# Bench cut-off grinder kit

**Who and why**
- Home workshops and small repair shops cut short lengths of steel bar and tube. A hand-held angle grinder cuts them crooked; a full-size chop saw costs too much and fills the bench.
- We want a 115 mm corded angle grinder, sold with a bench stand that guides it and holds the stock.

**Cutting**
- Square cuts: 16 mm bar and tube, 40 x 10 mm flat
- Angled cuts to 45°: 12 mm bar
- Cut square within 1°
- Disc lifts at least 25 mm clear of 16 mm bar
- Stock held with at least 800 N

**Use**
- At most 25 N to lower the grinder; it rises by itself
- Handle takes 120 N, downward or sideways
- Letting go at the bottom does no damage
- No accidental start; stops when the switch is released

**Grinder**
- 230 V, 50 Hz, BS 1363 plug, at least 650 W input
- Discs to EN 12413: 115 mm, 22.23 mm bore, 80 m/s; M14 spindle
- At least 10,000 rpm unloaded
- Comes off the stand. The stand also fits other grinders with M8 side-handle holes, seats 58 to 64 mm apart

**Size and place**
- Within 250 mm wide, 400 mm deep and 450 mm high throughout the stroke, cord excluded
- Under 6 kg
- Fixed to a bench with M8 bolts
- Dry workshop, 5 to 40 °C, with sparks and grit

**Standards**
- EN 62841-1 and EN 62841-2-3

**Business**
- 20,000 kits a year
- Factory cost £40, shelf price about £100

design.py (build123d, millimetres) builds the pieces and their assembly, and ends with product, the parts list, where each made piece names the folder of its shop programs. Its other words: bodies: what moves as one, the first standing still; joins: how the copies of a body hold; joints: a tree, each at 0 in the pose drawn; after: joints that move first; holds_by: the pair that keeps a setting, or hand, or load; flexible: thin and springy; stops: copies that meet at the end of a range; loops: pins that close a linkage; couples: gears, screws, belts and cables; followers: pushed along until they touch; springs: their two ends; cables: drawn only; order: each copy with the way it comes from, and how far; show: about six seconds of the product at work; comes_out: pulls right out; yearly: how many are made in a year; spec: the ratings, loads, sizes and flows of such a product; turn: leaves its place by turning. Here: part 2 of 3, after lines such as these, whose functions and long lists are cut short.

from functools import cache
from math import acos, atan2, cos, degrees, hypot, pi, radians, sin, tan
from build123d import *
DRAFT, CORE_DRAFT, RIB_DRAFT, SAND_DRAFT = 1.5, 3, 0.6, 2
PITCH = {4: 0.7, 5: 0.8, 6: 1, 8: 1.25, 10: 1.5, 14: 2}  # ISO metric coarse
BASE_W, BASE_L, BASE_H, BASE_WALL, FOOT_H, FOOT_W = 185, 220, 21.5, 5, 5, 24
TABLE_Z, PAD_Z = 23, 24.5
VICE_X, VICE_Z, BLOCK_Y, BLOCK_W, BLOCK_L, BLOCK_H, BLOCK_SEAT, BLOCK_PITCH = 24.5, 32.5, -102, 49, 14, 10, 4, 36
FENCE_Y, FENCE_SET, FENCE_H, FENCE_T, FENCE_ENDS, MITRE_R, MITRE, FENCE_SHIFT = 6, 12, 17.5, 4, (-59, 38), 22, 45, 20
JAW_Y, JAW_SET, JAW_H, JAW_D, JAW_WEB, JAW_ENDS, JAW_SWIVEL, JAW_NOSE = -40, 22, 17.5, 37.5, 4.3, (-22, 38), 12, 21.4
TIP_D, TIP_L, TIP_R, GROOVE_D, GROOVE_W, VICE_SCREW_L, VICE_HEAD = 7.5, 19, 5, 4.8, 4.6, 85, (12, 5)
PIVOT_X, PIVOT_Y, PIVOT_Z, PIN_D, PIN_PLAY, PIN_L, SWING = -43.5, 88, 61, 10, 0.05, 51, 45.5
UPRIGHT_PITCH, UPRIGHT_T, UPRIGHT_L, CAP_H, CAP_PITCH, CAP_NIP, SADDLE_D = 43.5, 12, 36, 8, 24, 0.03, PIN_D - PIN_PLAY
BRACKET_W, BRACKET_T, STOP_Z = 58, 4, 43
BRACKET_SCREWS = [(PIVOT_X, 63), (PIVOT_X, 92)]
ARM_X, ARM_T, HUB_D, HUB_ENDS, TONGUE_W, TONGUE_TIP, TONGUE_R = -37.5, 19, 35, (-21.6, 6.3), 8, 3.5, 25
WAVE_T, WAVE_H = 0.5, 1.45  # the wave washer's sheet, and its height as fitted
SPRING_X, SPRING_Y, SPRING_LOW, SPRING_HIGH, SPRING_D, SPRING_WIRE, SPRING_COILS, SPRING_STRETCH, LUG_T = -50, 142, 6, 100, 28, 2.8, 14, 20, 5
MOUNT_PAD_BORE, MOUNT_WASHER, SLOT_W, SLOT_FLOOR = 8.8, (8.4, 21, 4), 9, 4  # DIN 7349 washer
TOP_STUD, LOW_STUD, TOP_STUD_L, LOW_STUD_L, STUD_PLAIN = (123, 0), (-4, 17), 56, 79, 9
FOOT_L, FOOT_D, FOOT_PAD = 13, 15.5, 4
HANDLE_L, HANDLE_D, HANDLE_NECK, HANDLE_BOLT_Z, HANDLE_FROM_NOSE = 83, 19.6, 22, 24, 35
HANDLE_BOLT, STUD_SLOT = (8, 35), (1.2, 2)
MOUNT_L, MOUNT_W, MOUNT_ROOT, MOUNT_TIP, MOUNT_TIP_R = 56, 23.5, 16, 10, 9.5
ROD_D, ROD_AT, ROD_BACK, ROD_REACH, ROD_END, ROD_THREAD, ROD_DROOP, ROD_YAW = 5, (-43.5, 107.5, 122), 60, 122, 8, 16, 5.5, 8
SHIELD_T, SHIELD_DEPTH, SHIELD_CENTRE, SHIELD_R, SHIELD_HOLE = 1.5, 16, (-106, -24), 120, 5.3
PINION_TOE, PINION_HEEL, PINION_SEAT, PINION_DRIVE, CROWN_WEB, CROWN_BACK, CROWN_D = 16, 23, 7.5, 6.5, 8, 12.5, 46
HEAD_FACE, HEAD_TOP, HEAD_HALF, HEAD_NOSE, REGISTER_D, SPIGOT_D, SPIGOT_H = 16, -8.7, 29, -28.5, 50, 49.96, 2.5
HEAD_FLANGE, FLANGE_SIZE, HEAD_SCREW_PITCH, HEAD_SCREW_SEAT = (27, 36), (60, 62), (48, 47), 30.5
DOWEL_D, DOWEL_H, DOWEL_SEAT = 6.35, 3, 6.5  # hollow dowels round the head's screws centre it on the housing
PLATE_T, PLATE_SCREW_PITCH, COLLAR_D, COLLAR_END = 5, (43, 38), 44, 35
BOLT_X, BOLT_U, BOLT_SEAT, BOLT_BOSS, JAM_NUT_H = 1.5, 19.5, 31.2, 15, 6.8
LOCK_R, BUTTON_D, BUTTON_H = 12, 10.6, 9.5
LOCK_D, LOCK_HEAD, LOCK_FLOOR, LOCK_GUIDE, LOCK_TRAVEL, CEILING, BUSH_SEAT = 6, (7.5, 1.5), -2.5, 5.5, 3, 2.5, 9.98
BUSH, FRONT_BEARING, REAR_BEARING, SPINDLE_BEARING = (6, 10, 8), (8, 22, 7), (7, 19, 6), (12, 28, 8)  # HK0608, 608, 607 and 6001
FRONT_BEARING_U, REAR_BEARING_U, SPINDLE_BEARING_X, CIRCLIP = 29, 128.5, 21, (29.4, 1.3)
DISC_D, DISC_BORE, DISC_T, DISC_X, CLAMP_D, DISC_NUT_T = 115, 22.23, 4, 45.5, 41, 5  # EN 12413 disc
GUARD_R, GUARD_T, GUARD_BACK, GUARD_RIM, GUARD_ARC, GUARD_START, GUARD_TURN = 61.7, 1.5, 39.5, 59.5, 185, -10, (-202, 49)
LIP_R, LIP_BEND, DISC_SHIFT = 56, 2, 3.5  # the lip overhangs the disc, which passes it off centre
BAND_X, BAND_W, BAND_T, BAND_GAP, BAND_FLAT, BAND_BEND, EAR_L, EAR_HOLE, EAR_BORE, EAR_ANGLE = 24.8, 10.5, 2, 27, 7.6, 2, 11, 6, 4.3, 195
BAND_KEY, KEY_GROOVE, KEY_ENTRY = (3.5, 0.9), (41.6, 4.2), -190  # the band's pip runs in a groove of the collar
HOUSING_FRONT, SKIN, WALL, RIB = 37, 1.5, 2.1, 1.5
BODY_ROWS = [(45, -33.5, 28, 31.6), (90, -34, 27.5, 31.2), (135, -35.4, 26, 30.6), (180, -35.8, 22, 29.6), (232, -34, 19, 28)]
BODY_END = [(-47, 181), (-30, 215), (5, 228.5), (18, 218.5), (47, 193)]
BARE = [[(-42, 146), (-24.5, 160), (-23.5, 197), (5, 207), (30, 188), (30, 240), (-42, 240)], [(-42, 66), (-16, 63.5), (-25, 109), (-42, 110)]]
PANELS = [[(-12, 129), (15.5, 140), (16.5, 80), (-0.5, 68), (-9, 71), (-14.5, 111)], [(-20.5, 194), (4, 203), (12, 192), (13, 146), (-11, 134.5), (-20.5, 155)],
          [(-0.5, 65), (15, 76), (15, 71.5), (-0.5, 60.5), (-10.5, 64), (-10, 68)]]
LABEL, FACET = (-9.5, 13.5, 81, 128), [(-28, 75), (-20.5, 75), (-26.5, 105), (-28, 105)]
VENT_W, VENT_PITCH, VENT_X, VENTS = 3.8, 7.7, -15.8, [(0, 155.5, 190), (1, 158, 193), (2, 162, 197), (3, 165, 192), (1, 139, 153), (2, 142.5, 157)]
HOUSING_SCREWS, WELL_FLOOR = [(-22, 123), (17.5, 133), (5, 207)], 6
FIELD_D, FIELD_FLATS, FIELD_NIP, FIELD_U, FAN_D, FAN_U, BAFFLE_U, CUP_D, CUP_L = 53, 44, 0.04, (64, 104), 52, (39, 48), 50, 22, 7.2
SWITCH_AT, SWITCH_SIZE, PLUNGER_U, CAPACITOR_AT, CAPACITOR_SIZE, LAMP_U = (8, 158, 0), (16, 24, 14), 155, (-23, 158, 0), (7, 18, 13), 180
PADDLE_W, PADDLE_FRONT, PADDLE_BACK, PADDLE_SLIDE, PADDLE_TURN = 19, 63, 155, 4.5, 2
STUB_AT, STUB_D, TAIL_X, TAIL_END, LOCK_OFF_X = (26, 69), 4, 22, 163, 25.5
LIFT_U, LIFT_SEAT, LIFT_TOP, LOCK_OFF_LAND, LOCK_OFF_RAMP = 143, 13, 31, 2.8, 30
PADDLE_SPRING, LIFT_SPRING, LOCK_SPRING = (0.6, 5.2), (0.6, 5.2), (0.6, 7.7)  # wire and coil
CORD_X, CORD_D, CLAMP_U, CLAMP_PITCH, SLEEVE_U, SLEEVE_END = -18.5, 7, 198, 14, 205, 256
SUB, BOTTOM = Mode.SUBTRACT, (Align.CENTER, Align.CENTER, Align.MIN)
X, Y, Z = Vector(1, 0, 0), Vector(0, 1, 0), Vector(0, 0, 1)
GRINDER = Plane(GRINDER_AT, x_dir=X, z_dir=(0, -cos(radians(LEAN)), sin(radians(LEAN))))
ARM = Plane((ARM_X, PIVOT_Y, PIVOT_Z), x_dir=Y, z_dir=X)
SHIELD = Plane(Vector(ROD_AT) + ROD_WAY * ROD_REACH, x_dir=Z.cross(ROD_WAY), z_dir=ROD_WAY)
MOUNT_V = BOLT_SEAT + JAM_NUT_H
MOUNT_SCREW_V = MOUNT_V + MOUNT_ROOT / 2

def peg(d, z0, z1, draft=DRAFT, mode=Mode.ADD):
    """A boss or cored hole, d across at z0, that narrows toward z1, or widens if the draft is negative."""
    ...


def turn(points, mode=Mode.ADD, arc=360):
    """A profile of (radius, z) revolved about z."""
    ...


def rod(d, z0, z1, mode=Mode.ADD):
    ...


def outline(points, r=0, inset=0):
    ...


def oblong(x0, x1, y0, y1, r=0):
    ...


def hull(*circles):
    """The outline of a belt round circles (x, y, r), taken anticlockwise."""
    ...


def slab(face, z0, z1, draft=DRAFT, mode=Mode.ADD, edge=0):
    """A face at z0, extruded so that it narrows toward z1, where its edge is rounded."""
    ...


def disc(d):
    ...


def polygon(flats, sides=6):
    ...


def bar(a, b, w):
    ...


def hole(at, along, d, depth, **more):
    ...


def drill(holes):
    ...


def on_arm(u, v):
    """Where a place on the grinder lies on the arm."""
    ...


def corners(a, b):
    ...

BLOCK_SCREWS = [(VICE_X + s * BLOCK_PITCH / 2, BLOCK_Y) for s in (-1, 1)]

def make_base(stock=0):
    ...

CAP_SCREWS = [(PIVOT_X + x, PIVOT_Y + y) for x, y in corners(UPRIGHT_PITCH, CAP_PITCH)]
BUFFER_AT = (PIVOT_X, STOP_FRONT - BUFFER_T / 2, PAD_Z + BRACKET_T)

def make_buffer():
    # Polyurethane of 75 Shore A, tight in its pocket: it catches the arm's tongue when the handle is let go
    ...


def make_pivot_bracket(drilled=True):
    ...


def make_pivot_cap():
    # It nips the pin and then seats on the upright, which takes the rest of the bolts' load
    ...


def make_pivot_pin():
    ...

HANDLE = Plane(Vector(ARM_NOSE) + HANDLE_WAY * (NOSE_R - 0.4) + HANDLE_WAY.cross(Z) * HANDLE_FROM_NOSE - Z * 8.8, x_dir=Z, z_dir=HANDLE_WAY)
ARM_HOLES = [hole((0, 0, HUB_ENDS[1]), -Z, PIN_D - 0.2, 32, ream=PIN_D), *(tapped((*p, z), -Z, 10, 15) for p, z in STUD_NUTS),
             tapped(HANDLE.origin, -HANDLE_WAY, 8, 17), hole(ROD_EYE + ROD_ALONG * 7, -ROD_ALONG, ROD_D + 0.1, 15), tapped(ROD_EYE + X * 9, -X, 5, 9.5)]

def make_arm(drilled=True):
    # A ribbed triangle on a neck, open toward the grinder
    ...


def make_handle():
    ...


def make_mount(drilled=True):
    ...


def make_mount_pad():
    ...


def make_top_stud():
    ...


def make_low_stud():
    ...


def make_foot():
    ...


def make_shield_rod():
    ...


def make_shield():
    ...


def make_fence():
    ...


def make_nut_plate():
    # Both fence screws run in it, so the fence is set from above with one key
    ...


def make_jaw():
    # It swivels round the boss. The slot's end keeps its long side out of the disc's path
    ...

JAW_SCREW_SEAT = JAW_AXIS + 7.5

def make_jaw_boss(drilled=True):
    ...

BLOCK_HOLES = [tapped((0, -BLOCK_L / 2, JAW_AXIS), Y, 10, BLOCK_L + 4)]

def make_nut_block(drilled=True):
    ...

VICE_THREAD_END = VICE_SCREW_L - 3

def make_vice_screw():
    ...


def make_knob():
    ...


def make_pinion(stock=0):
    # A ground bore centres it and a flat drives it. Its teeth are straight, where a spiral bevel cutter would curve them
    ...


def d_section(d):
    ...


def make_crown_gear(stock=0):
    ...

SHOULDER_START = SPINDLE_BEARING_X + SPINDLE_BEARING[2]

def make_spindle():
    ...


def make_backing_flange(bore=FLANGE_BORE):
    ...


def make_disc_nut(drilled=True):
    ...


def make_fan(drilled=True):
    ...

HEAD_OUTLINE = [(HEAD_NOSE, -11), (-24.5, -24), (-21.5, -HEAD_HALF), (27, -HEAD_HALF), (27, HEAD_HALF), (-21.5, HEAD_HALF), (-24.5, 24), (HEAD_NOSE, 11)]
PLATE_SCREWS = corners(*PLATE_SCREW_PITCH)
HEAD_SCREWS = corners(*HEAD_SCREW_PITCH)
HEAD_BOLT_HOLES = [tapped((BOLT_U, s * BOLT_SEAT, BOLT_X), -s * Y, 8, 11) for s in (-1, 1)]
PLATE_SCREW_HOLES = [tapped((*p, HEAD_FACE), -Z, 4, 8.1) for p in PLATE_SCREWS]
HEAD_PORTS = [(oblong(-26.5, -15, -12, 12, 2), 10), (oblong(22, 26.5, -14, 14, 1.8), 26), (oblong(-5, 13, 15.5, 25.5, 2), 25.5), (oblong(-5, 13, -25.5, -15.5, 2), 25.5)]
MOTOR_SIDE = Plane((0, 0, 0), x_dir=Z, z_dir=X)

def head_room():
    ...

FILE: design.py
@cache
def head_motor_core():
    front, back = HEAD_FLANGE
    x, y = FLANGE_SIZE[0] / 2 - 2.8, FLANGE_SIZE[1] / 2 - 3.3
    with BuildPart() as core:
        slab(oblong(-x, x, -y, y, 3), back, front + 3.5, 4)
        peg(FRONT_BEARING[1] + 7, front, back, 4, SUB)
        with Locations(*HEAD_SCREWS):
            peg(12.5, front, back, 4, SUB)
        peg(FRONT_BEARING[1] - 0.55, back, FRONT_BEARING_U)
        peg(19.8, FRONT_BEARING_U, 22, 2)
        with Locations(*HEAD_SCREWS):
            peg(3.8, back + DOWEL_H, front + 3.5, 2)
        for port, end in HEAD_PORTS:
            slab(port, front + 3.5, end, CORE_DRAFT)
    return MOTOR_SIDE * core.part


def bolt_core(h):
    """The jam nut's seat, and the lead for the side handle's thread."""
    with BuildPart() as core:
        with Locations(Plane(h["at"], z_dir=h["along"])):
            rod(BOLT_BOSS + 1, -40, 0)
            peg(6.4, 0, 14, CORE_DRAFT)
    return core.part

def make_gear_head(machined=True):
    (front, back), (high, wide) = HEAD_FLANGE, FLANGE_SIZE
    with BuildPart() as head:
        slab(outline([(u + (u > 0), v) for u, v in HEAD_OUTLINE], 1), HEAD_FACE, -14, 1)
        split(bisect_by=Plane((0, 0, HEAD_TOP), z_dir=(0.07, 0, 1)))
        split(bisect_by=Plane((HEAD_NOSE, 0, 2.5), z_dir=(1, 0, 1.05)))
        for s in (-1, 1):
            split(bisect_by=Plane((-22, s * HEAD_HALF, 1.5), z_dir=(0.18, -s * 1.1, 1)))
            split(bisect_by=Plane((-25.5, s * 25, 4), z_dir=(1, -s * 0.55, 1.2)))
        with BuildPart():
            for end in (-high / 2, high / 2):
                slab(oblong(front - 0.4, back + 2, -wide / 2, wide / 2), HEAD_FACE, end, 1)
            with Locations(MOTOR_SIDE):
                slab(hull(*[(x, y, 10.5) for x, y in corners(high - 21, wide - 19)]), front - 1, back, 0, Mode.INTERSECT)
        with BuildPart():  # hood over the air outlet
            slab(oblong(0, front + 3, -15.5, 15.5), -8, 0.5 - high / 2)
            split(bisect_by=Plane((4, 0, HEAD_TOP), z_dir=(20, 0, 23)))
        with BuildPart():  # the side handle's bosses run out to the joint face
            slab(oblong(BOLT_U - BOLT_BOSS, front + 1, -BOLT_SEAT - 0.6, BOLT_SEAT + 0.6), HEAD_FACE, HEAD_TOP, 1)
            with Locations(Plane.XZ):
                slab(hull((BOLT_U, BOLT_X, BOLT_BOSS / 2), (BOLT_U, HEAD_FACE, BOLT_BOSS / 2 + 0.5)), -40, 40, 0, Mode.INTERSECT)
        with Locations((-LOCK_R, 0)):
            peg(17.3, -3, -13, CORE_DRAFT)
            peg(BUTTON_D + 1.3, -13, LOCK_FLOOR, 2.2, SUB)
        with Locations(*[MOTOR_SIDE * Pos(p) for p in HEAD_SCREWS]):
            rod(DOWEL_D, back, back + DOWEL_H) if machined else peg(DOWEL_D + 0.8, back, back + DOWEL_H)
        add([head_room(), head_motor_core(), *map(bolt_core, HEAD_BOLT_HOLES)], mode=SUB)
        if machined:
            drill(HEAD_BOLT_HOLES + PLATE_SCREW_HOLES + [hole((-LOCK_R, 0, LOCK_GUIDE), -Z, LOCK_D, 9)])
            rod(REGISTER_D, HEAD_FACE - SPIGOT_H - 0.5, HEAD_FACE, SUB)
            rod(BUSH_SEAT, CEILING - BUSH[2], CEILING, SUB)
            with Locations(MOTOR_SIDE):
                rod(FRONT_BEARING[1], FRONT_BEARING_U, back, SUB)
            with Locations(*[MOTOR_SIDE * Pos(p) for p in HEAD_SCREWS]):
                rod(4.2, front, back + DOWEL_H, SUB)
                rod(8, front - 1, HEAD_SCREW_SEAT, SUB)
    return head.part


KEY_TRACK = [BAND_X + (BAND_W + s * KEY_GROOVE[1]) / 2 for s in (-1, 1)]


def make_bearing_plate(stock=0):
    top, r, seat, spigot = HEAD_FACE + PLATE_T, COLLAR_D / 2, SPINDLE_BEARING[1] / 2, SPIGOT_D / 2
    face, low, lip = HEAD_FACE - stock, HEAD_FACE - SPIGOT_H, SHOULDER_START + 3
    with BuildPart() as plate:
        slab(outline([(min(u, HEAD_FLANGE[0] - 0.8), v) for u, v in HEAD_OUTLINE], 1), face, top)
        turn([(seat - stock, low), (spigot + stock / 2, low), (spigot + stock, face), (r + stock, face), (r + stock, top), (r + stock / 3, COLLAR_END), (19.5, COLLAR_END),
              (19, top + 1), (17, top + 1), (16.5, lip), (12.2, lip), (12, SHOULDER_START), (0, SHOULDER_START), (0, low)])
        peg(2 * (seat - stock / 3), low, SHOULDER_START, 2 * bool(stock), SUB)
        with Locations(*PLATE_SCREWS):
            peg(5.2, top, face, 4, SUB)
        with Locations(Rot(0, 0, 90 - EAR_ANGLE + BAND_GAP + KEY_ENTRY) * Pos(0, -BAND_FLAT / 2)):  # the guard comes off only when it is turned to this slot
            slab(oblong(17, 26, -2.6, 2.6), COLLAR_END, KEY_TRACK[0] + 0.5, CORE_DRAFT, SUB)
        if not stock:
            turn([(KEY_GROOVE[0] / 2, KEY_TRACK[0]), (r, KEY_TRACK[0]), (r, KEY_TRACK[1]), (KEY_GROOVE[0] / 2, KEY_TRACK[1])], SUB)
            rod(CIRCLIP[0], SPINDLE_BEARING_X - CIRCLIP[1], SPINDLE_BEARING_X, SUB)  # DIN 472 groove
    return plate.part


RETAINER_T, RETAINER_SIZE, RETAINER_HOLES = HOUSING_FRONT - HEAD_FLANGE[1], (FLANGE_SIZE[0], FLANGE_SIZE[1] - 1), (18, DOWEL_SEAT + 0.1)
RETAINER_PORTS, RETAINER_R, PORT_R = [(-27, -17, -12, 12), (17, 27, -12, 12), (-12, 12, -27.5, -18), (-12, 12, 18, 27.5)], 10, 3


def make_retainer():
    with BuildPart() as retainer:
        with BuildSketch():
            RectangleRounded(*RETAINER_SIZE, RETAINER_R)
            Circle(RETAINER_HOLES[0] / 2, mode=SUB)
            add([oblong(*port, PORT_R) for port in RETAINER_PORTS], mode=SUB)
            with Locations(*HEAD_SCREWS):
                Circle(RETAINER_HOLES[1] / 2, mode=SUB)
        extrude(amount=RETAINER_T)
    return retainer.part


LOCK_TOP, LOCK_PIN_R = LOCK_FLOOR - LOCK_TRAVEL - BUTTON_H, LOCK_D / 2 - 0.06
BUTTON_SOCKET = (LOCK_TOP + 2, LOCK_TOP + 5.5)


def lock_pin_profile():
    # The head enters the crown gear, and stops the pin on its way out; the other end is knurled
    r, top, (d, h) = LOCK_PIN_R, BUTTON_SOCKET[0], LOCK_HEAD
    return [(0, top), (r - 0.3, top), (r, top + 0.3), (r, LOCK_GUIDE), (d / 2, LOCK_GUIDE), (d / 2, LOCK_GUIDE + h), (0, LOCK_GUIDE + h)]


def make_lock_pin():
    with BuildPart() as pin:
        turn(lock_pin_profile())
    return pin.part


def make_lock_button():
    with BuildPart() as button:
        slab(disc(BUTTON_D), LOCK_TOP + BUTTON_H, LOCK_TOP, RIB_DRAFT, edge=0.8)
        peg(8.3, LOCK_TOP + BUTTON_H, BUTTON_SOCKET[1], 1, SUB)
        rod(2 * LOCK_PIN_R - 0.1, *BUTTON_SOCKET, SUB)
    return button.part


def guard_section(t, rim):
    """The face under the guard's drawn outer surface, moved in by t."""
    neck = BAND_X + BAND_W
    points = [(-10, neck), (27, neck), (34, GUARD_BACK), (GUARD_R, GUARD_BACK), (GUARD_R, GUARD_RIM + 20), (-10, GUARD_RIM + 20)]
    with BuildSketch(Plane.XZ) as section:
        add(outline(points, 4.6))
        if t:
            offset(amount=-t)
        add(oblong(0, 80, 0, rim), mode=Mode.INTERSECT)
    return section.sketch.face()


def guard_pan(rim):
    with BuildPart() as pan:
        revolve(guard_section(0, rim) - guard_section(GUARD_T, rim), Axis.Z, GUARD_ARC)
        rod(COLLAR_D + 0.4, 0, rim, SUB)
    return pan.part


GUARD_MOUTH = -X.rotate(Axis.Z, GUARD_ARC / 2)


def make_guard():
    # The rim is curled in to a lip that holds back the pieces of a burst disc; it narrows toward its ends
    bend = LIP_BEND + GUARD_T
    with BuildPart() as guard:
        add(guard_pan(GUARD_RIM - bend))
        with BuildSketch(Plane.XZ):
            add(oblong(0, GUARD_R, 0, GUARD_RIM, bend))
            add(oblong(0, GUARD_R - GUARD_T, 0, GUARD_RIM - GUARD_T, LIP_BEND), mode=SUB)
            add(oblong(LIP_R, GUARD_R + 1, GUARD_RIM - bend, GUARD_RIM + 1), mode=Mode.INTERSECT)
        revolve(axis=Axis.Z, revolution_arc=GUARD_ARC)
        with Locations(GUARD_MOUTH * DISC_SHIFT):
            rod(DISC_D + 0.8, DISC_X, GUARD_RIM + 1, SUB)
    return guard.part


def band_line():
    """The middle of one half of the band, from the back to the tip of its ear."""
    with BuildLine() as line:
        ring = CenterArc((0, 0), COLLAR_D / 2 + BAND_T / 2, 180, BAND_GAP - 180)
        flat = PolarLine(ring @ 1, BAND_FLAT, direction=ring % 1)
        bend = JernArc(flat @ 1, flat % 1, BAND_BEND + BAND_T / 2, 90 - BAND_GAP)
        PolarLine(bend @ 1, EAR_L, 0)
    return line.wire()


EAR_TIP = band_line().vertices().sort_by(Axis.X)[-1]


def make_guard_band():
    with BuildPart() as band:
        with BuildSketch():
            with BuildLine():
                add(band_line())
                mirror(about=Plane.XZ)
                offset(amount=BAND_T / 2, kind=Kind.INTERSECTION)
            make_face()
            add(oblong(-50, EAR_TIP.X, -50, 50), mode=Mode.INTERSECT)
        extrude(amount=BAND_W)
        with Locations(Plane((EAR_TIP.X - EAR_HOLE, 0, BAND_W / 2), z_dir=Y)):
            rod(EAR_BORE, -10, 10, SUB)
        with Locations(Rot(0, 0, BAND_GAP) * Pos(COLLAR_D / 2, -BAND_FLAT / 2, BAND_W / 2) * Rot(0, -90, 0)):  # half-sheared pip
            d, h = BAND_KEY
            rod(d, -0.5, h)
            rod(d, -2 * BAND_T, h - BAND_T, SUB)
    return band.part


# The housing: two shells with a rubber skin, parted at z = 0
def plinth_x(u):
    """The outer face that the paddle stands out of."""
    return 32 - (u - 60) * 0.04


@cache
def body(inset):
    """One half of the grinder's body, so far under its surface."""
    def section(u, x0, x1, h, r=16):
        lean = h * tan(radians(DRAFT))
        face = outline([(x0 + inset, -3), (x1 - inset, -3), (x1 - inset - lean, h - inset), (x0 + inset + lean, h - inset)])
        return Plane.XZ.offset(-u) * face.fillet_2d(r - inset, face.vertices().group_by(Axis.Y)[-1])

    with BuildPart() as form:
        loft([section(*row) for row in BODY_ROWS])
        slab(outline([(-47, 30), (47, 30), *BODY_END[::-1]], 7 - inset, inset), -3, 40, CORE_DRAFT, Mode.INTERSECT)
        split(bisect_by=Plane((-12, 218 - 1.5 * inset, 25), z_dir=(0.3, -0.8, -0.8)))
        with BuildPart():  # fan collar, with a chevron edge
            extrude(section(30, -35.6, 33.2, 33.4, 17), 40, dir=Y)
            slab(outline([(-60, 10), (60, 10), (60, 60), (22, 61), (0, 54), (-22, 61), (-60, 60)], 0, inset), -3, 35, 5, Mode.INTERSECT)
        slab(outline([(0, 44), (plinth_x(44), 44), (plinth_x(164), 164), (15, 188), (0, 188)], 5 - inset, inset), -3, 17 - inset, 1, edge=max(3.2 - inset, 0))
        slab(oblong(-60, 60, HOUSING_FRONT, 260), 0, 50, 0, Mode.INTERSECT)
    return form.part


def field_section(grow=0):
    return disc(FIELD_D + 2 * grow) & oblong(-FIELD_FLATS / 2 - grow, FIELD_FLATS / 2 + grow, -40, 40)


ALONG_MOTOR = Plane((0, 0, 0), x_dir=X, z_dir=Y)
CLAMP_SCREWS = [(CORD_X + s * CLAMP_PITCH / 2, CLAMP_U) for s in (-1, 1)]
CLAMP_Z, TOP = 0.5 - CORD_D / 2, 34
LIFT = Plane((LIFT_SEAT, LIFT_U, 0), z_dir=X)

@cache
def housing_ribs(cover):
    # All that stands inside a shell
    rib = lambda x0, x1, u0, u1, z=0: slab(oblong(x0 - 0.3, x1 + 0.3, u0 - 0.3, u1 + 0.3), TOP, z, 0.5)
    (front, back), (sx, su, _), (cx, cu, _) = FIELD_U, SWITCH_AT, CAPACITOR_AT
    with BuildPart() as ribs:
        rib(-40, 40, BAFFLE_U, BAFFLE_U + RIB)
        for u in (front, back):
            rib(-40, 40, u - 1.5, u + 1.5, 10)  # the cooling air passes between these and the other shell's
        for u in (front + 13, back - 13):
            rib(-40, 40, u - RIB / 2, u + RIB / 2, 10)
        # the rear bearing's pocket: two cross walls, joined at both sides and in the middle
        rib(-12.8, 12.8, REAR_BEARING_U - 0.2, REAR_BEARING_U + 1.8)
        rib(-12.8, 12.8, REAR_BEARING_U + 5.3, REAR_BEARING_U + 8.3)
        for x0, x1 in ((-12.8, -10), (-1, 1), (10, 12.8)):
            rib(x0, x1, REAR_BEARING_U + 1, REAR_BEARING_U + 6)
        rib(LIFT_SEAT - RIB, LIFT_SEAT + 1.2, REAR_BEARING_U + 2, su - 12)
        rib(2.5, 2.5 + RIB, su - 15, su + 15)
        end, land, drop = TAIL_X - 0.2, TAIL_END - LOCK_OFF_LAND, 3.5
        rib(sx - 13, TAIL_X - 1, land, land + RIB)
        # its end blocks the paddle until that is pushed forward, and lets the tail ride out again on a ramp
        foot = land - drop * tan(radians(LOCK_OFF_RAMP))
        slab(outline([(end - 5.5, foot), (end - drop, foot), (end, land), (end, TAIL_END - 0.4), (end - 5.5, land + RIB + 0.3)]), 0, TOP, -0.5)
        rib(cx - RIB / 2, cx + RIB / 2, cu - 11.5, cu + 11.5)
        rib(-40, cx + 5.5, cu - RIB / 2, cu + RIB / 2)
        rib(-40, CORD_X + 11, SLEEVE_U, SLEEVE_U + RIB)
        rib(STUB_AT[0] - 3.2, 40, STUB_AT[1] - PADDLE_SLIDE - 3.5, STUB_AT[1] + 3.5, PADDLE_W / 2 + 0.3)
        for x, v in HEAD_SCREWS[:2]:
            rib(min(x - 3.3, 2 * x), max(x + 3.3, 2 * x), HOUSING_FRONT - 1, BAFFLE_U + 1, v - 3.6)
            rib(min(x - 4.5, 2 * x), max(x + 4.5, 2 * x), HOUSING_FRONT - 1, HOUSING_FRONT + DOWEL_H + 0.5, v - 4.5)
        with Locations(*[Plane(p, x_dir=-X) for p in HOUSING_SCREWS]):
            peg(11.6 if cover else 7.8, TOP, 0 if cover else -2, RIB_DRAFT)
            peg(7.3, 0, 2, 1, SUB) if cover else peg(3.2, -2, TOP, 0.5, SUB)
        if not cover:
            rib(CLAMP_SCREWS[0][0], CLAMP_SCREWS[1][0], CLAMP_U - RIB / 2, CLAMP_U + RIB / 2, -CLAMP_Z)
            with Locations(*CLAMP_SCREWS):
                peg(6.6, TOP, CLAMP_Z, 0.5)
                peg(2.3, CLAMP_Z, 9, 0.5, SUB)
        with Locations(ALONG_MOTOR):
            rod(FIELD_FLATS - 2, BAFFLE_U - 1, BAFFLE_U + 3, SUB)
            slab(field_section(-FIELD_NIP), front, back, 0, SUB)
            slab(field_section(-1.6), front - 3, back + 3, 0, SUB)
            rod(CUP_D - 0.3, REAR_BEARING_U - 1, REAR_BEARING_U + CUP_L, SUB)
            rod(CUP_D - 6, REAR_BEARING_U, REAR_BEARING_U + CUP_L + 2, SUB)
        for x, d, u0, u1 in ((LOCK_OFF_X, PADDLE_SPRING[1] + 0.4, BAFFLE_U + 1, BAFFLE_U + 3), (CORD_X, 11.8, SLEEVE_U - 1, SLEEVE_U + 3)):
            with Locations(Pos(x, 0, 0) * ALONG_MOTOR):
                rod(d, u0, u1, SUB)
        with Locations(LIFT):
            rod(LIFT_SPRING[1] + 0.4, 0, 3, SUB)
        for at, (w, l, h) in ((SWITCH_AT, SWITCH_SIZE), (CAPACITOR_AT, CAPACITOR_SIZE)):
            slab(oblong(at[0] - w / 2 - 0.1, at[0] + w / 2 + 0.1, at[1] - l / 2 - 0.1, at[1] + l / 2 + 0.1), 0, h / 2, RIB_DRAFT, SUB)
    return ribs.part


LAMP = Plane((-34.45, LAMP_U, 0), z_dir=X)


@cache
def housing_ports():
    """The openings that lie across the seam: for paddle, sleeve and lamp."""
    start, (x, u) = PADDLE_FRONT - PADDLE_SLIDE - 0.2, STUB_AT
    with BuildPart() as ports:
        slab(outline([(22.5, start), (45, start), (45, PADDLE_BACK + 0.2), (23.6, PADDLE_BACK + 0.2), (23.6, 78), (22.5, 76)]), 0, PADDLE_W / 2 + 0.3, RIB_DRAFT)
        slab(bar((x, u - PADDLE_SLIDE), (x, u), STUB_D + 0.3), PADDLE_W / 2, PADDLE_W / 2 + 3.6, RIB_DRAFT)
        with Locations(Pos(CORD_X, 0, 0) * ALONG_MOTOR):
            rod(16, SLEEVE_U + RIB + 0.3, 230)
        with Locations(LAMP):
            rod(5, -3, 3.5)
    return ports.part


@cache
def housing_windows(cover):
    """Vents, the sunk facet on the bare flank, and in the cover the wells of its screws."""
    with BuildPart() as windows:
        slab(outline(FACET, 0.5), TOP, 20, 1)
        add(body(SKIN + 0.6), mode=SUB)
        for k, u0, u1 in VENTS:
            x0, x1 = VENT_X + k * VENT_PITCH - VENT_W / 2, VENT_X + k * VENT_PITCH + VENT_W / 2
            slab(outline([(x0, u0 + 7 * (k == 0)), (x1, u0 + 1), (x1, u1 - 2 * (k == 3) + 1), (x0, u1 + 2 * (k == 3))], 0.6), TOP, 22, 1)
        if cover:
            with Locations(*HOUSING_SCREWS):
                peg(8.4, TOP, WELL_FLOOR - 1.5, RIB_DRAFT)
                peg(4.3, WELL_FLOOR - 1.5, 2, 1)
    return windows.part


@cache
def housing_pilots():
    with BuildPart() as pilots:
        with Locations(*[Plane((x, 0, v), z_dir=Y) for x, v in HEAD_SCREWS[:2]]):
            peg(3.2, HOUSING_FRONT, BAFFLE_U + 0.4, 0.5)
            rod(DOWEL_SEAT, HOUSING_FRONT, HEAD_FLANGE[1] + DOWEL_H + 0.3)
    return pilots.part


@cache
def housing_room(cover):
    with BuildPart() as room:
        add(body(SKIN + WALL))
        add(housing_ribs(cover), mode=SUB)
    return room.part


@cache
def skin_form():
    """The body where rubber covers it, with its sunk panels, finger grooves and the recess for its label."""
    with BuildPart() as relief:
        for panel in PANELS + [[(-40, u), (-24, u + 5), (-24, u + 7.5), (-40, u + 3)] for u in (123, 132)]:
            slab(outline(panel), TOP, -1, 0.5)
        add(body(0.55), mode=SUB)
    with BuildPart() as label:
        slab(oblong(*LABEL, 1.5), TOP, 20, 0.5)
        add(body(0.9), mode=SUB)
    with BuildPart() as form:
        add(body(0))
        for cut in (relief.part, label.part):
            add(cut, mode=SUB)
        for zone in BARE:
            slab(outline(zone, 2), TOP, -1, DRAFT, SUB)
    return form.part


def boss_ends():
    """The shell's bosses reach past the seam, into the cover."""
    return split(housing_ribs(False), Plane.XY, Keep.BOTTOM, Mode.PRIVATE)


def make_shell(cover=False):
    with BuildPart() as shell:
        add(body(SKIN))
        add(housing_room(cover), mode=SUB)
        if not cover:
            add(boss_ends())
        for cut in (housing_windows(cover), housing_ports(), housing_pilots()):
            add(cut, mode=SUB)
    return shell.part


def make_skin(cover=False):
    with BuildPart() as skin:
        add(skin_form())
        for cut in (body(SKIN), housing_windows(cover), housing_ports()):
            add(cut, mode=SUB)
    return skin.part


def make_cover():
    return mirror(make_shell(True), Plane.XY)


def make_cover_skin():
    return mirror(make_skin(True), Plane.XY)


def paddle_channel():
    with BuildPart() as channel:
        with Locations(Plane.YZ):
            slab(oblong(PADDLE_FRONT + 2.5, PADDLE_BACK - 2.5, 2 - PADDLE_W / 2, PADDLE_W / 2 - 2, 1), 20, 36, 1)
        slab(outline([(15, 60), (35.5, 60), (34.7, 86), (32.2, 122), (LIFT_TOP, LIFT_U - 4), (LIFT_TOP, LIFT_U + 4), (30.6, 150), (27.5, 154), (15, 154)]), -10, 10, 0, Mode.INTERSECT)
        with Locations(LIFT):  # the lift spring's peg
            peg(3.6, LIFT_TOP - LIFT_SEAT, LIFT_TOP - LIFT_SEAT - 2.5, 8, SUB)
    return channel.part


def make_paddle():
    stop = lambda u: plinth_x(u) - SKIN - WALL - 0.17
    side = outline([(23, PADDLE_FRONT), (33, PADDLE_FRONT), (41.5, 65.6), (49, 70.5), (53, 79.5), (51.5, 82.5), (41, 81), (37, 86), (34.5, 122), (35.6, 127), (33, 151), (29, PADDLE_BACK),
                    (stop(PADDLE_BACK), PADDLE_BACK), (stop(TAIL_END), TAIL_END), (TAIL_X, TAIL_END), (TAIL_X, 147), (27, 138), (27, 78), (23, 73)], 0.8)
    with BuildPart() as paddle:
        slab(side, 0, PADDLE_W / 2, 1)
        slab(outline([(38, 66.8), (41, 67.8), (47.4, 72), (50.8, 80.2), (41, 78.7), (38, 80)], 1), PADDLE_W / 2, 1.2, 1, SUB)
        with Locations(STUB_AT):
            peg(STUB_D, PADDLE_W / 2, PADDLE_W / 2 + 3.3, RIB_DRAFT)
        mirror(about=Plane.XY)
        add(paddle_channel(), mode=SUB)
        with Locations(Pos(LOCK_OFF_X, 0, 0) * ALONG_MOTOR):
            peg(3.5, PADDLE_FRONT + 1, PADDLE_FRONT - 5, 3)
    return paddle.part


def make_sleeve():
    r, back = CORD_D / 2, SLEEVE_U + RIB + 0.3
    with BuildPart() as sleeve:
        turn([(r, SLEEVE_U - 2.8), (7.5, SLEEVE_U - 2.8), (7.5, SLEEVE_U - 0.3), (6, SLEEVE_U - 0.3), (6, back), (8, back), (8, 224), (6, 226.5), (4.8, SLEEVE_END - 5),
              (5.5, SLEEVE_END - 3.5), (5.5, SLEEVE_END - 1), (4.6, SLEEVE_END), (r, SLEEVE_END)])
    return sleeve.part


def make_cord_clamp():
    with BuildPart() as clamp:
        slab(bar((-CLAMP_PITCH / 2, 0), (CLAMP_PITCH / 2, 0), 6.6), 0, 3)
        with GridLocations(CLAMP_PITCH, 0, 2, 1):
            peg(3.3, 3, 0, mode=SUB)
    return clamp.part


def make_bearing_cup():
    r, w = REAR_BEARING[1] / 2 - 0.2, REAR_BEARING[2]
    with BuildPart() as cup:
        turn([(r, 0), (CUP_D / 2, 0), (CUP_D / 2, CUP_L), (7, CUP_L), (7, w), (r, w)])
    return cup.part


# Bought parts
HEXAGON = {4: (7, 2.8, 3.2), 5: (8, 3.5, 4.7), 8: (13, 5.3, 6.8)}  # across flats, height of head and of nut


def make_hexagon(flats, h):
    r, c = flats / 2, flats * 0.06
    with BuildPart() as blank:
        slab(polygon(flats), 0, h, 0)
        turn([(0, 0), (r, 0), (r * 1.16, c), (r * 1.16, h - c), (r, h), (0, h)], Mode.INTERSECT)
    return blank.part


def make_bolt(d, length):
    with BuildPart() as bolt:
        add(make_hexagon(*HEXAGON[d][:2]))
        rod(d, -length, 0)
    return bolt.part


def make_nut(d, insert=0):
    flats, _, h = HEXAGON[d]
    with BuildPart() as nut:
        add(make_hexagon(flats, h))
        if insert:
            peg(0.94 * flats, h, h + insert, 18)
        rod(d, 0, 10, SUB)
    return nut.part


def make_cap_screw(d, length):
    head, key = {5: (8.5, 4), 6: (10, 5), 8: (13, 6)}[d]
    with BuildPart() as screw:
        turn([(0, -length), (d / 2, -length), (d / 2, 0), (head / 2, 0), (head / 2, d - 0.5), (head / 2 - 0.5, d), (0, d)])
        slab(polygon(key), d, 0.45 * d, 0, SUB)
    return screw.part


def make_pan_screw(d, length, head, h, point=0.1, key=0):
    with BuildPart() as screw:
        turn([(0, -length), (d / 2 - point * d / 2, -length), (d / 2, point * d - length), (d / 2, 0), (head / 2, 0), (head / 2, 0.45 * h), (0.3 * head, h), (0, h)])
        if key:
            slab(polygon(key), h, 0.4 * h, 0, SUB)
        else:
            with PolarLocations(0, 2, 0, 180):
                slab(oblong(-d / 2, d / 2, -0.4, 0.4), h, 0.45 * h, 0, SUB)
    return screw.part


def make_ring(bore, d, h):
    with BuildPart() as ring:
        turn([(bore / 2, 0), (d / 2, 0), (d / 2, h), (bore / 2, h)])
    return ring.part


def make_wave_washer(bore, d):
    r = ((d / 2) ** 2 / (WAVE_H - WAVE_T) + WAVE_H - WAVE_T) / 2
    with BuildPart() as washer:
        with Locations(Plane((0, 0, r + WAVE_T), z_dir=Y)):
            add(make_ring(2 * r, 2 * (r + WAVE_T), 2 * d).translate(-Z * d))
        add(make_ring(bore, d, WAVE_H), mode=Mode.INTERSECT)
    return washer.part


def make_coil(wire_d, d, length):
    # The room that a spring takes as fitted, without its coils and hooks
    return make_ring(d - 2 * wire_d, d, length)


def make_clip(bore, d, h, gap):
    with BuildPart() as clip:
        add(make_ring(bore, d, h))
        slab(oblong(-gap / 2, gap / 2, 0, d), 0, h, 0, SUB)
    return clip.part


def make_bearing(bore, d, w):
    # Two rings, without balls, cage and seals
    race = bore + 0.32 * (d - bore)
    rings = make_ring(bore, race, w), make_ring(race + 0.6, d, w)
    return [chamfer(ring.edges().filter_by(GeomType.CIRCLE).group_by(SortBy.RADIUS)[seat], 0.3) for ring, seat in zip(rings, (0, -1))]


def make_field():
    front, back = FIELD_U
    with BuildPart() as field:
        slab(field_section(), front, back, 0)
        slab(field_section(-3), front - 9, back + 9, 0)
        slab(oblong(-5, 5, -22, 22), back + 9, back + 21, 0)  # brush holders
        with GridLocations(0, 22, 1, 2):
            slab(oblong(-17, -13, -0.4, 0.4), back + 9, back + 10.5, 0)
        rod(33, front - 9, back + 10, SUB)
        rod(21.1, back, back + 21, SUB)
    return field.part


def make_armature():
    (front, back), shoulder = FIELD_U, FRONT_BEARING_U + FRONT_BEARING[2]
    seat, rear_seat = [(bore + 0.005) / 2 for bore, _, _ in (FRONT_BEARING, REAR_BEARING)]  # k5
    with BuildPart() as armature:
        rod(5, PINION_TOE - 7, PINION_TOE + 1.5)
        slab(d_section(PINION_DRIVE), PINION_TOE + 1.5, PINION_HEEL + 0.5, 0)
        rod(PINION_SEAT - 0.01, PINION_HEEL + 0.5, FRONT_BEARING_U)
        turn([(0, FRONT_BEARING_U), (seat, FRONT_BEARING_U), (seat, shoulder), (5, shoulder), (5, front - 12), (13, front - 8), (15, front), (16, front), (16, back), (15, back), (13, back + 7),
              (10.5, back + 9), (10.5, back + 23), (5, back + 23), (5, REAR_BEARING_U), (rear_seat, REAR_BEARING_U), (rear_seat, REAR_BEARING_U + 6), (0, REAR_BEARING_U + 6)])
    return armature.part


SWITCH_TABS = [(-SWITCH_SIZE[0] / 2 - 4, u, v) for u in (-8, 8) for v in (-3.5, 3.5)]


def make_switch():
    with BuildPart() as switch:
        Box(*SWITCH_SIZE)
        with Locations(*[(x + 2, u, v) for x, u, v in SWITCH_TABS]):
            Box(4, 4.8, 0.8)
        with Locations(Plane((0, PLUNGER_U - SWITCH_AT[1], 0), z_dir=X)):
            rod(5.1, -1.2, 8, SUB)
    return switch.part


def make_plunger():
    with BuildPart() as plunger:
        slab(disc(5), -12, 0, 0, edge=1.5)
    return plunger.part


def make_capacitor():
    with BuildPart() as capacitor:
        Box(*CAPACITOR_SIZE)
    return capacitor.part


def make_lamp():
    with BuildPart() as lamp:
        turn([(0, -0.4), (2.8, -0.4), (3.4, 0), (2.45, 0), (2.45, 2.5), (3.4, 2.5), (3.4, 10), (0, 10)])
    return lamp.part


def make_plug():
    with BuildPart() as plug:
        slab(hull((0, 14, 11), (-14, -14, 11), (14, -14, 11)), 20, 0, 3, edge=3)
        for x, y, w, l, h in ((0, 11, 4, 8, 22.7), (-11.1, -11.2, 6.35, 4, 17.7), (11.1, -11.2, 6.35, 4, 17.7)):  # BS 1363
            slab(oblong(x - w / 2, x + w / 2, y - l / 2, y + l / 2), 20, 20 + h, 0)
    return plug.part


# Where things stand
G = GRINDER.location
SPINDLE = G * Plane.YZ.location
MOTOR = G * ALONG_MOTOR.location
LOCK = SPINDLE * Pos(-LOCK_R, 0, 0)
GUARD = SPINDLE * Rot(0, 0, 90 - GUARD_START - GUARD_ARC)
BAND = SPINDLE * Pos(0, 0, BAND_X) * Rot(0, 0, 90 - EAR_ANGLE)
EAR = BAND * Pos(EAR_TIP.X - EAR_HOLE, 0, BAND_W / 2) * Rot(90, 0, 0)
VICE_SCREW = Pos(VICE_X, JAW_Y, VICE_Z) * Rot(90, 0, 0)
JAW = Pos(VICE_X, JAW_Y, TABLE_Z)
FENCE_SCREWS = [(VICE_X, FENCE_Y), (VICE_X, FENCE_Y + MITRE_R)]
MOUNTS = [G * Pos(BOLT_X, BOLT_U, 0) * Rot(a, 0, 0) for a in (0, 180)]
MOUNT_SEATS = [ARM.location * Pos(on_arm(BOLT_U, s * MOUNT_SCREW_V)) for s in (1, -1)]
TOP_FOOT, LOW_FOOT = [SPINDLE * Pos(*at, x - FOOT_L) for at, x in ((TOP_STUD, -34.4), (LOW_STUD, HEAD_TOP + 0.7))]
GRIP = ARM.location * HANDLE.location
SPRING_L, LOCK_SPRING_L, PADDLE_SPRING_L = SPRING_HIGH - SPRING_LOW, LOCK_FLOOR - BUTTON_SOCKET[1], PADDLE_FRONT - BAFFLE_U - 1
PLUG_AT = (-52, 190)

if __name__ == "__main__":
    pivot_cap, mount, mount_pad, foot = make_pivot_cap(), make_mount(), make_mount_pad(), make_foot()
    cap_bolt, mount_bolt, jam_nut, shield_nut = make_bolt(5, 16), make_bolt(8, 25), make_nut(8), make_nut(5)
    screw_m5, fence_screw, mount_screw = make_cap_screw(5, 12), make_cap_screw(6, 20), make_cap_screw(8, 25)
    washer_m5, washer_m6, mount_washer = make_ring(5.3, 10, 1), make_ring(6.4, 12, 1.6), make_ring(*MOUNT_WASHER)
    housing_screw, clamp_screw = make_pan_screw(3.9, 19, 7.4, 3.24, 0.8), make_pan_screw(2.9, 9.5, 5.5, 2.4, 0.8)
    plate_screw, plate_washer = make_pan_screw(4, 12, 8, 3.1), make_ring(4.3, 9, 0.5)
    front_bearing, rear_bearing, spindle_bearing = make_bearing(*FRONT_BEARING), make_bearing(*REAR_BEARING), make_bearing(*SPINDLE_BEARING)
    assembly = Compound(children=[
        Location() * make_base(),  # Base-1
        Location() * make_pivot_bracket(),  # Pivot bracket-1
        Pos(BUFFER_AT) * make_buffer(),  # Buffer-1
        *[Pos(*p, PAD_Z + BRACKET_T) * screw_m5 for p in BRACKET_SCREWS],  # Base screw
        *[Pos(*p, TABLE_Z + BLOCK_SEAT) * screw_m5 for p in BLOCK_SCREWS],  # Base screw

        *[Pos(PIVOT_X + s * UPRIGHT_PITCH / 2, PIVOT_Y, PIVOT_Z) * pivot_cap for s in (-1, 1)],  # Pivot cap
        *[Pos(*p, PIVOT_Z + CAP_H) * washer_m5 for p in CAP_SCREWS],  # Cap washer
        *[Pos(*p, PIVOT_Z + CAP_H + 1) * cap_bolt for p in CAP_SCREWS],  # Cap bolt
        Pos(PIVOT_X - PIN_L / 2, PIVOT_Y, PIVOT_Z) * Rot(0, 90, 0) * make_pivot_pin(),  # Pivot pin-1
        ARM.location * Pos(0, 0, HUB_ENDS[1]) * make_ring(10.5, 20, 2),  # Pivot washer-1
        ARM.location * Pos(0, 0, HUB_ENDS[1] + 2) * make_wave_washer(10.5, 20),  # Wave washer-1
        Pos(SPRING_X, SPRING_Y, SPRING_LOW) * make_coil(SPRING_WIRE, SPRING_D, SPRING_L),  # Return spring-1
        Pos(VICE_X, FENCE_Y, TABLE_Z) * make_fence(),  # Fence-1
        *[Pos(*p, TABLE_Z + FENCE_T) * washer_m6 for p in FENCE_SCREWS],  # Fence washer
        *[Pos(*p, TABLE_Z + FENCE_T + 1.6) * fence_screw for p in FENCE_SCREWS],  # Fence screw
        Pos(VICE_X, FENCE_Y + MITRE_R / 2, BASE_H - BASE_WALL) * make_nut_plate(),  # Nut plate-1
        Pos(VICE_X, BLOCK_Y, TABLE_Z) * make_nut_block(),  # Nut block-1
        VICE_SCREW * make_vice_screw(),  # Vice screw-1
        VICE_SCREW * make_knob(),  # Knob-1
        JAW * Rot(0, 0, JAW_SWIVEL) * make_jaw(),  # Jaw-1
        JAW * make_jaw_boss(),  # Jaw boss-1
        JAW * Pos(0, 0, JAW_SCREW_SEAT) * make_pan_screw(4, 5, 7.6, 2.2, key=2.5),  # Jaw screw-1
        ARM.location * make_arm(),  # Arm-1
        GRIP * make_handle(),  # Handle-1
        GRIP * Pos(0, 0, HANDLE_BOLT_Z) * make_bolt(*HANDLE_BOLT),  # Handle bolt-1
        TOP_FOOT * Pos(0, 0, FOOT_L - FOOT_PAD - TOP_STUD_L) * make_top_stud(),  # Top stud-1
        LOW_FOOT * Pos(0, 0, FOOT_L - FOOT_PAD - LOW_STUD_L) * make_low_stud(),  # Low stud-1
        *[place * foot for place in (TOP_FOOT, LOW_FOOT)],  # Foot
        *[place * Pos(0, 0, MOUNT_V) * mount for place in MOUNTS],  # Mount
        *[place * Pos(0, 0, MOUNT_V + MOUNT_TIP) * mount_bolt for place in MOUNTS],  # Mount bolt
        *[place * Pos(0, 0, BOLT_SEAT) * jam_nut for place in MOUNTS],  # Jam nut
        *[place * mount_pad for place in MOUNT_SEATS],  # Mount pad
        *[place * Pos(0, 0, -SLOT_FLOOR - MOUNT_WASHER[2]) * mount_washer for place in MOUNT_SEATS],  # Mount washer
        *[place * Pos(0, 0, -SLOT_FLOOR - MOUNT_WASHER[2]) * Rot(180, 0, 0) * mount_screw for place in MOUNT_SEATS],  # Mount screw
        SHIELD.location * make_shield_rod(),  # Shield rod-1
        SHIELD.location * make_shield(),  # Shield-1
        *[SHIELD.location * Pos(0, 0, z) * shield_nut for z in (-4.7, SHIELD_T)],  # Shield nut
        Pos(Vector(ROD_AT) + Y * (ROD_D / 2 + 10.3)) * Rot(-90, 0, 0) * make_cap_screw(5, 10),  # Rod screw-1
        G * make_shell(),  # Shell-1
        G * make_skin(),  # Skin-1
        G * make_cover(),  # Cover-1
        G * make_cover_skin(),  # Cover skin-1
        *[G * Pos(*p, 1.5 - WELL_FLOOR) * Rot(180, 0, 0) * housing_screw for p in HOUSING_SCREWS],  # Housing screw
        *[MOTOR * Pos(*p, HEAD_SCREW_SEAT) * Rot(180, 0, 0) * housing_screw for p in HEAD_SCREWS],  # Head screw
        MOTOR * make_field(),  # Field-1
        MOTOR * make_armature(),  # Armature-1
        MOTOR * make_fan(),  # Fan-1
        MOTOR * Pos(0, 0, HEAD_FLANGE[1]) * make_retainer(),  # Retainer-1
        MOTOR * Pos(0, 0, FRONT_BEARING_U) * front_bearing[0],  # Front bearing inner-1
        MOTOR * Pos(0, 0, FRONT_BEARING_U) * front_bearing[1],  # Front bearing outer-1
        MOTOR * Pos(0, 0, REAR_BEARING_U) * rear_bearing[0],  # Rear bearing inner-1
        MOTOR * Pos(0, 0, REAR_BEARING_U) * rear_bearing[1],  # Rear bearing outer-1
        MOTOR * Pos(0, 0, REAR_BEARING_U) * make_bearing_cup(),  # Bearing cup-1
        MOTOR * make_pinion(),  # Pinion-1
        MOTOR * Pos(0, 0, PINION_TOE) * Rot(180, 0, 0) * make_nut(5, 1.5),  # Pinion nut-1
        G * Pos(SWITCH_AT) * make_switch(),  # Switch-1
        G * Pos(TAIL_X, PLUNGER_U, 0) * Rot(0, 90, 0) * make_plunger(),  # Plunger-1
        G * Pos(CAPACITOR_AT) * make_capacitor(),  # Capacitor-1
        G * LAMP.location * make_lamp(),  # Lamp-1
        G * make_paddle(),  # Paddle-1
        MOTOR * Pos(LOCK_OFF_X, 0, BAFFLE_U + 1) * make_coil(*PADDLE_SPRING, PADDLE_SPRING_L),  # Paddle spring-1
        G * LIFT.location * make_coil(*LIFT_SPRING, LIFT_TOP - LIFT_SEAT),  # Lift spring-1
        MOTOR * Pos(CORD_X, 0, 0) * make_sleeve(),  # Sleeve-1
        G * Pos(CORD_X, CLAMP_U, CLAMP_Z) * Rot(180, 0, 0) * make_cord_clamp(),  # Cord clamp-1
        *[G * Pos(*p, CLAMP_Z - 3) * Rot(180, 0, 0) * clamp_screw for p in CLAMP_SCREWS],  # Clamp screw
        Pos(PLUG_AT) * make_plug(),  # Plug-1
        SPINDLE * make_gear_head(),  # Gear head-1
        SPINDLE * Pos(0, 0, CEILING - BUSH[2]) * make_ring(BUSH[0] + 0.025, *BUSH[1:]),  # Bush-1
        LOCK * make_lock_pin(),  # Lock pin-1
        LOCK * make_lock_button(),  # Lock button-1
        LOCK * Pos(0, 0, LOCK_FLOOR - LOCK_SPRING_L) * make_coil(*LOCK_SPRING, LOCK_SPRING_L),  # Lock spring-1
        SPINDLE * make_bearing_plate(),  # Bearing plate-1
        *[SPINDLE * Pos(*p, HEAD_FACE + PLATE_T) * plate_washer for p in PLATE_SCREWS],  # Plate washer
        *[SPINDLE * Pos(*p, HEAD_FACE + PLATE_T + 0.5) * plate_screw for p in PLATE_SCREWS],  # Plate screw
        SPINDLE * Pos(0, 0, SPINDLE_BEARING_X) * spindle_bearing[0],  # Spindle bearing inner-1
        SPINDLE * Pos(0, 0, SPINDLE_BEARING_X) * spindle_bearing[1],  # Spindle bearing outer-1
        SPINDLE * Pos(0, 0, SPINDLE_BEARING_X - 1.2) * make_clip(24, CIRCLIP[0], 1.2, 8),  # Circlip-1
        SPINDLE * make_spindle(),  # Spindle-1
        SPINDLE * Rot(0, 0, 175) * make_crown_gear(),  # Crown gear-1
        SPINDLE * make_backing_flange(),  # Backing flange-1
        SPINDLE * Pos(0, 0, DISC_X) * make_ring(DISC_BORE, DISC_D, DISC_T),  # Disc-1
        SPINDLE * Pos(0, 0, DISC_X + DISC_T) * make_disc_nut(),  # Disc nut-1
        GUARD * make_guard(),  # Guard-1
        BAND * make_guard_band(),  # Guard band-1
        EAR * Pos(0, 0, EAR_TIP.Y + BAND_T / 2) * plate_screw,  # Band screw-1
        EAR * Pos(0, 0, -EAR_TIP.Y - BAND_T / 2) * Rot(180, 0, 0) * make_nut(4, 1.8),  # Band nut-1
    ])


def at(place, *p):
    return tuple((place * Pos(*p)).position)


def copies(name, n):
    return [f"{name}-{k + 1}" for k in range(n)]


def made(folder, material, finish, **more):
    return dict(folder=folder, material=material, finish=finish, **more)


def thread(male, d, start, end):
    return {"male": male, "d": d, "pitch": PITCH[d], "from": tuple(start), "to": tuple(end)}


def nut_threads(holes, d):
    return [thread(False, d, h["at"], Vector(h["at"]) + Vector(h["along"]) * h["tap_depth"]) for h in holes if h.get("tap") == d]


def put(what, way=None, travel=40, **more):
    return {"put": [what] if isinstance(what, str) else what, **({"from": tuple(way), "travel": travel} if way is not None else {}), **more}


def wire(d, finish, *points):
    return {"d": d, "finish": finish, "through": [["arm", at(G, *p), tuple(GRINDER.from_local_coords(way) - GRINDER.origin)] for p, way in points]}


U, V = GRINDER.y_dir, GRINDER.z_dir
RED, BLACK, RED_NYLON, ALLOY, NYLON, WIRE_STEEL = "#c41e2a paint", "#1c1c1e paint", "#dc3232 plastic", "aluminium A380", "PA6-GF30 V0", "cold-heading steel C10C"
MOTOR_NAME = "universal motor 230 V 750 W 33000 rpm, double insulated: field with brush gear, and armature with knurled fan seat"
SWITCH_NAME = "two-pole push-button switch 250 V 8 A, spring return, makes at 2 mm"
TABS = [Vector(SWITCH_AT) + Vector(t) for t in SWITCH_TABS]
ROTOR = ["Armature-1", "Fan-1", "Front bearing inner-1", "Rear bearing inner-1", "Pinion-1", "Pinion nut-1"]
CUTTER = ["Spindle-1", "Spindle bearing inner-1", "Crown gear-1", "Backing flange-1", "Disc-1", "Disc nut-1"]
SWUNG = ["Arm-1", "Handle-1", "Handle bolt-1", "Rod screw-1", "Shell-1", "Skin-1", "Cover-1", "Cover skin-1", "Field-1", "Retainer-1",
         "Front bearing outer-1", "Rear bearing outer-1", "Bearing cup-1", "Switch-1", "Capacitor-1", "Lamp-1", "Paddle spring-1", "Lift spring-1", "Sleeve-1", "Cord clamp-1", "Gear head-1", "Bush-1",
         "Lock spring-1", "Bearing plate-1", "Spindle bearing outer-1", "Circlip-1", *copies("Housing screw", 3),
         *(c for n in ("Mount", "Mount bolt", "Jam nut", "Mount pad", "Mount washer", "Mount screw", "Clamp screw") for c in copies(n, 2)), *(c for n in ("Head screw", "Plate screw", "Plate washer") for c in copies(n, 4))]
VICE_SHUT, VICE_OPEN = FENCE_Y - FENCE_SET - JAW_Y - JAW_SET, JAW_Y - JAW_NOSE - BLOCK_Y - BLOCK_L / 2
PER_MM = 360 / PITCH[10]
VICE_CLEAR = {"vice": -(VICE_OPEN - 1) * PER_MM}

product = {
    "name": "Angle grinder with cut-off stand",
    "yearly": 20000,
    # It stands by itself, and for cutting is bolted to a bench through its two seats
    "pieces": {
        "Base": made("base", "cast iron", "#38383a paint"),
        "Pivot bracket": made("pivot_bracket", ALLOY, RED),
        "Buffer": made("buffer", "TPU", "black rubber"),
        "Pivot cap": made("pivot_cap", ALLOY, BLACK),
        "Pivot pin": made("pivot_pin", WIRE_STEEL, "zinc steel"),
        "Return spring": made("return_spring", "spring steel", "blackened steel"),
        "Fence": made("fence", ALLOY, RED),
        "Nut block": made("nut_block", ALLOY, RED, threads=nut_threads(BLOCK_HOLES, 10)),
        "Vice screw": made("vice_screw", WIRE_STEEL, "zinc steel", threads=[thread(True, 10, (0, 0, TIP_L - 1), (0, 0, VICE_THREAD_END))]),
        "Knob": made("knob", "PP", "#2a2a2c plastic"),
        "Jaw": made("jaw", ALLOY, RED),
        "Jaw boss": made("jaw_boss", ALLOY, RED),
        "Nut plate": made("nut_plate", "mild steel S235", "zinc steel"),
        "Arm": made("arm", ALLOY, RED, threads=nut_threads(ARM_HOLES, 10)),
        "Handle": made("handle", "PP", "#2a2a2c plastic"),
        "Top stud": made("top_stud", WIRE_STEEL, "zinc steel", threads=[thread(True, 10, (0, 0, 0), (0, 0, TOP_STUD_L - STUD_PLAIN))]),
        "Low stud": made("low_stud", WIRE_STEEL, "zinc steel", threads=[thread(True, 10, (0, 0, 0), (0, 0, LOW_STUD_L - STUD_PLAIN))]),
        "Foot": made("foot", "rubber NBR", "black rubber"),
        "Mount": made("mount", ALLOY, RED),
        "Mount pad": made("mount_pad", "mild steel S235", "blackened steel"),
        "Shield rod": made("shield_rod", "steel C45", "zinc steel", threads=[thread(True, ROD_D, (0, 0, ROD_END - ROD_THREAD), (0, 0, ROD_END))]),
        "Shield": made("shield", "steel DC01", BLACK),
        "Shell": made("shell", NYLON, RED_NYLON),
        "Cover": made("cover", NYLON, RED_NYLON),
        "Skin": made("skin", "TPE", "#333335 plastic"),
        "Cover skin": made("cover_skin", "TPE", "#333335 plastic"),
        "Fan": made("fan", "PA6-GF30", "black plastic"),
        "Retainer": made("retainer", "galvanised steel DX51D", "zinc steel"),
        "Bearing cup": made("bearing_cup", "rubber NBR", "black rubber"),
        "Pinion": made("pinion", "alloy steel 42CrMo4", "steel"),
        "Crown gear": made("crown_gear", "sintered steel", "steel"),
        "Paddle": made("paddle", NYLON, RED_NYLON),
        "Paddle spring": made("paddle_spring", "spring steel", "steel"),
        "Lift spring": made("lift_spring", "spring steel", "steel"),
        "Sleeve": made("sleeve", "rubber CR", "black rubber"),
        "Cord clamp": made("cord_clamp", NYLON, "black plastic"),
        "Gear head": made("gear_head", ALLOY, "aluminium"),
        "Bearing plate": made("bearing_plate", ALLOY, "aluminium"),
        "Lock pin": made("lock_pin", "case-hardening steel 16MnCr5", "steel"),
        "Lock button": made("lock_button", "PA6", "black plastic"),
        "Lock spring": made("lock_spring", "spring steel", "steel"),
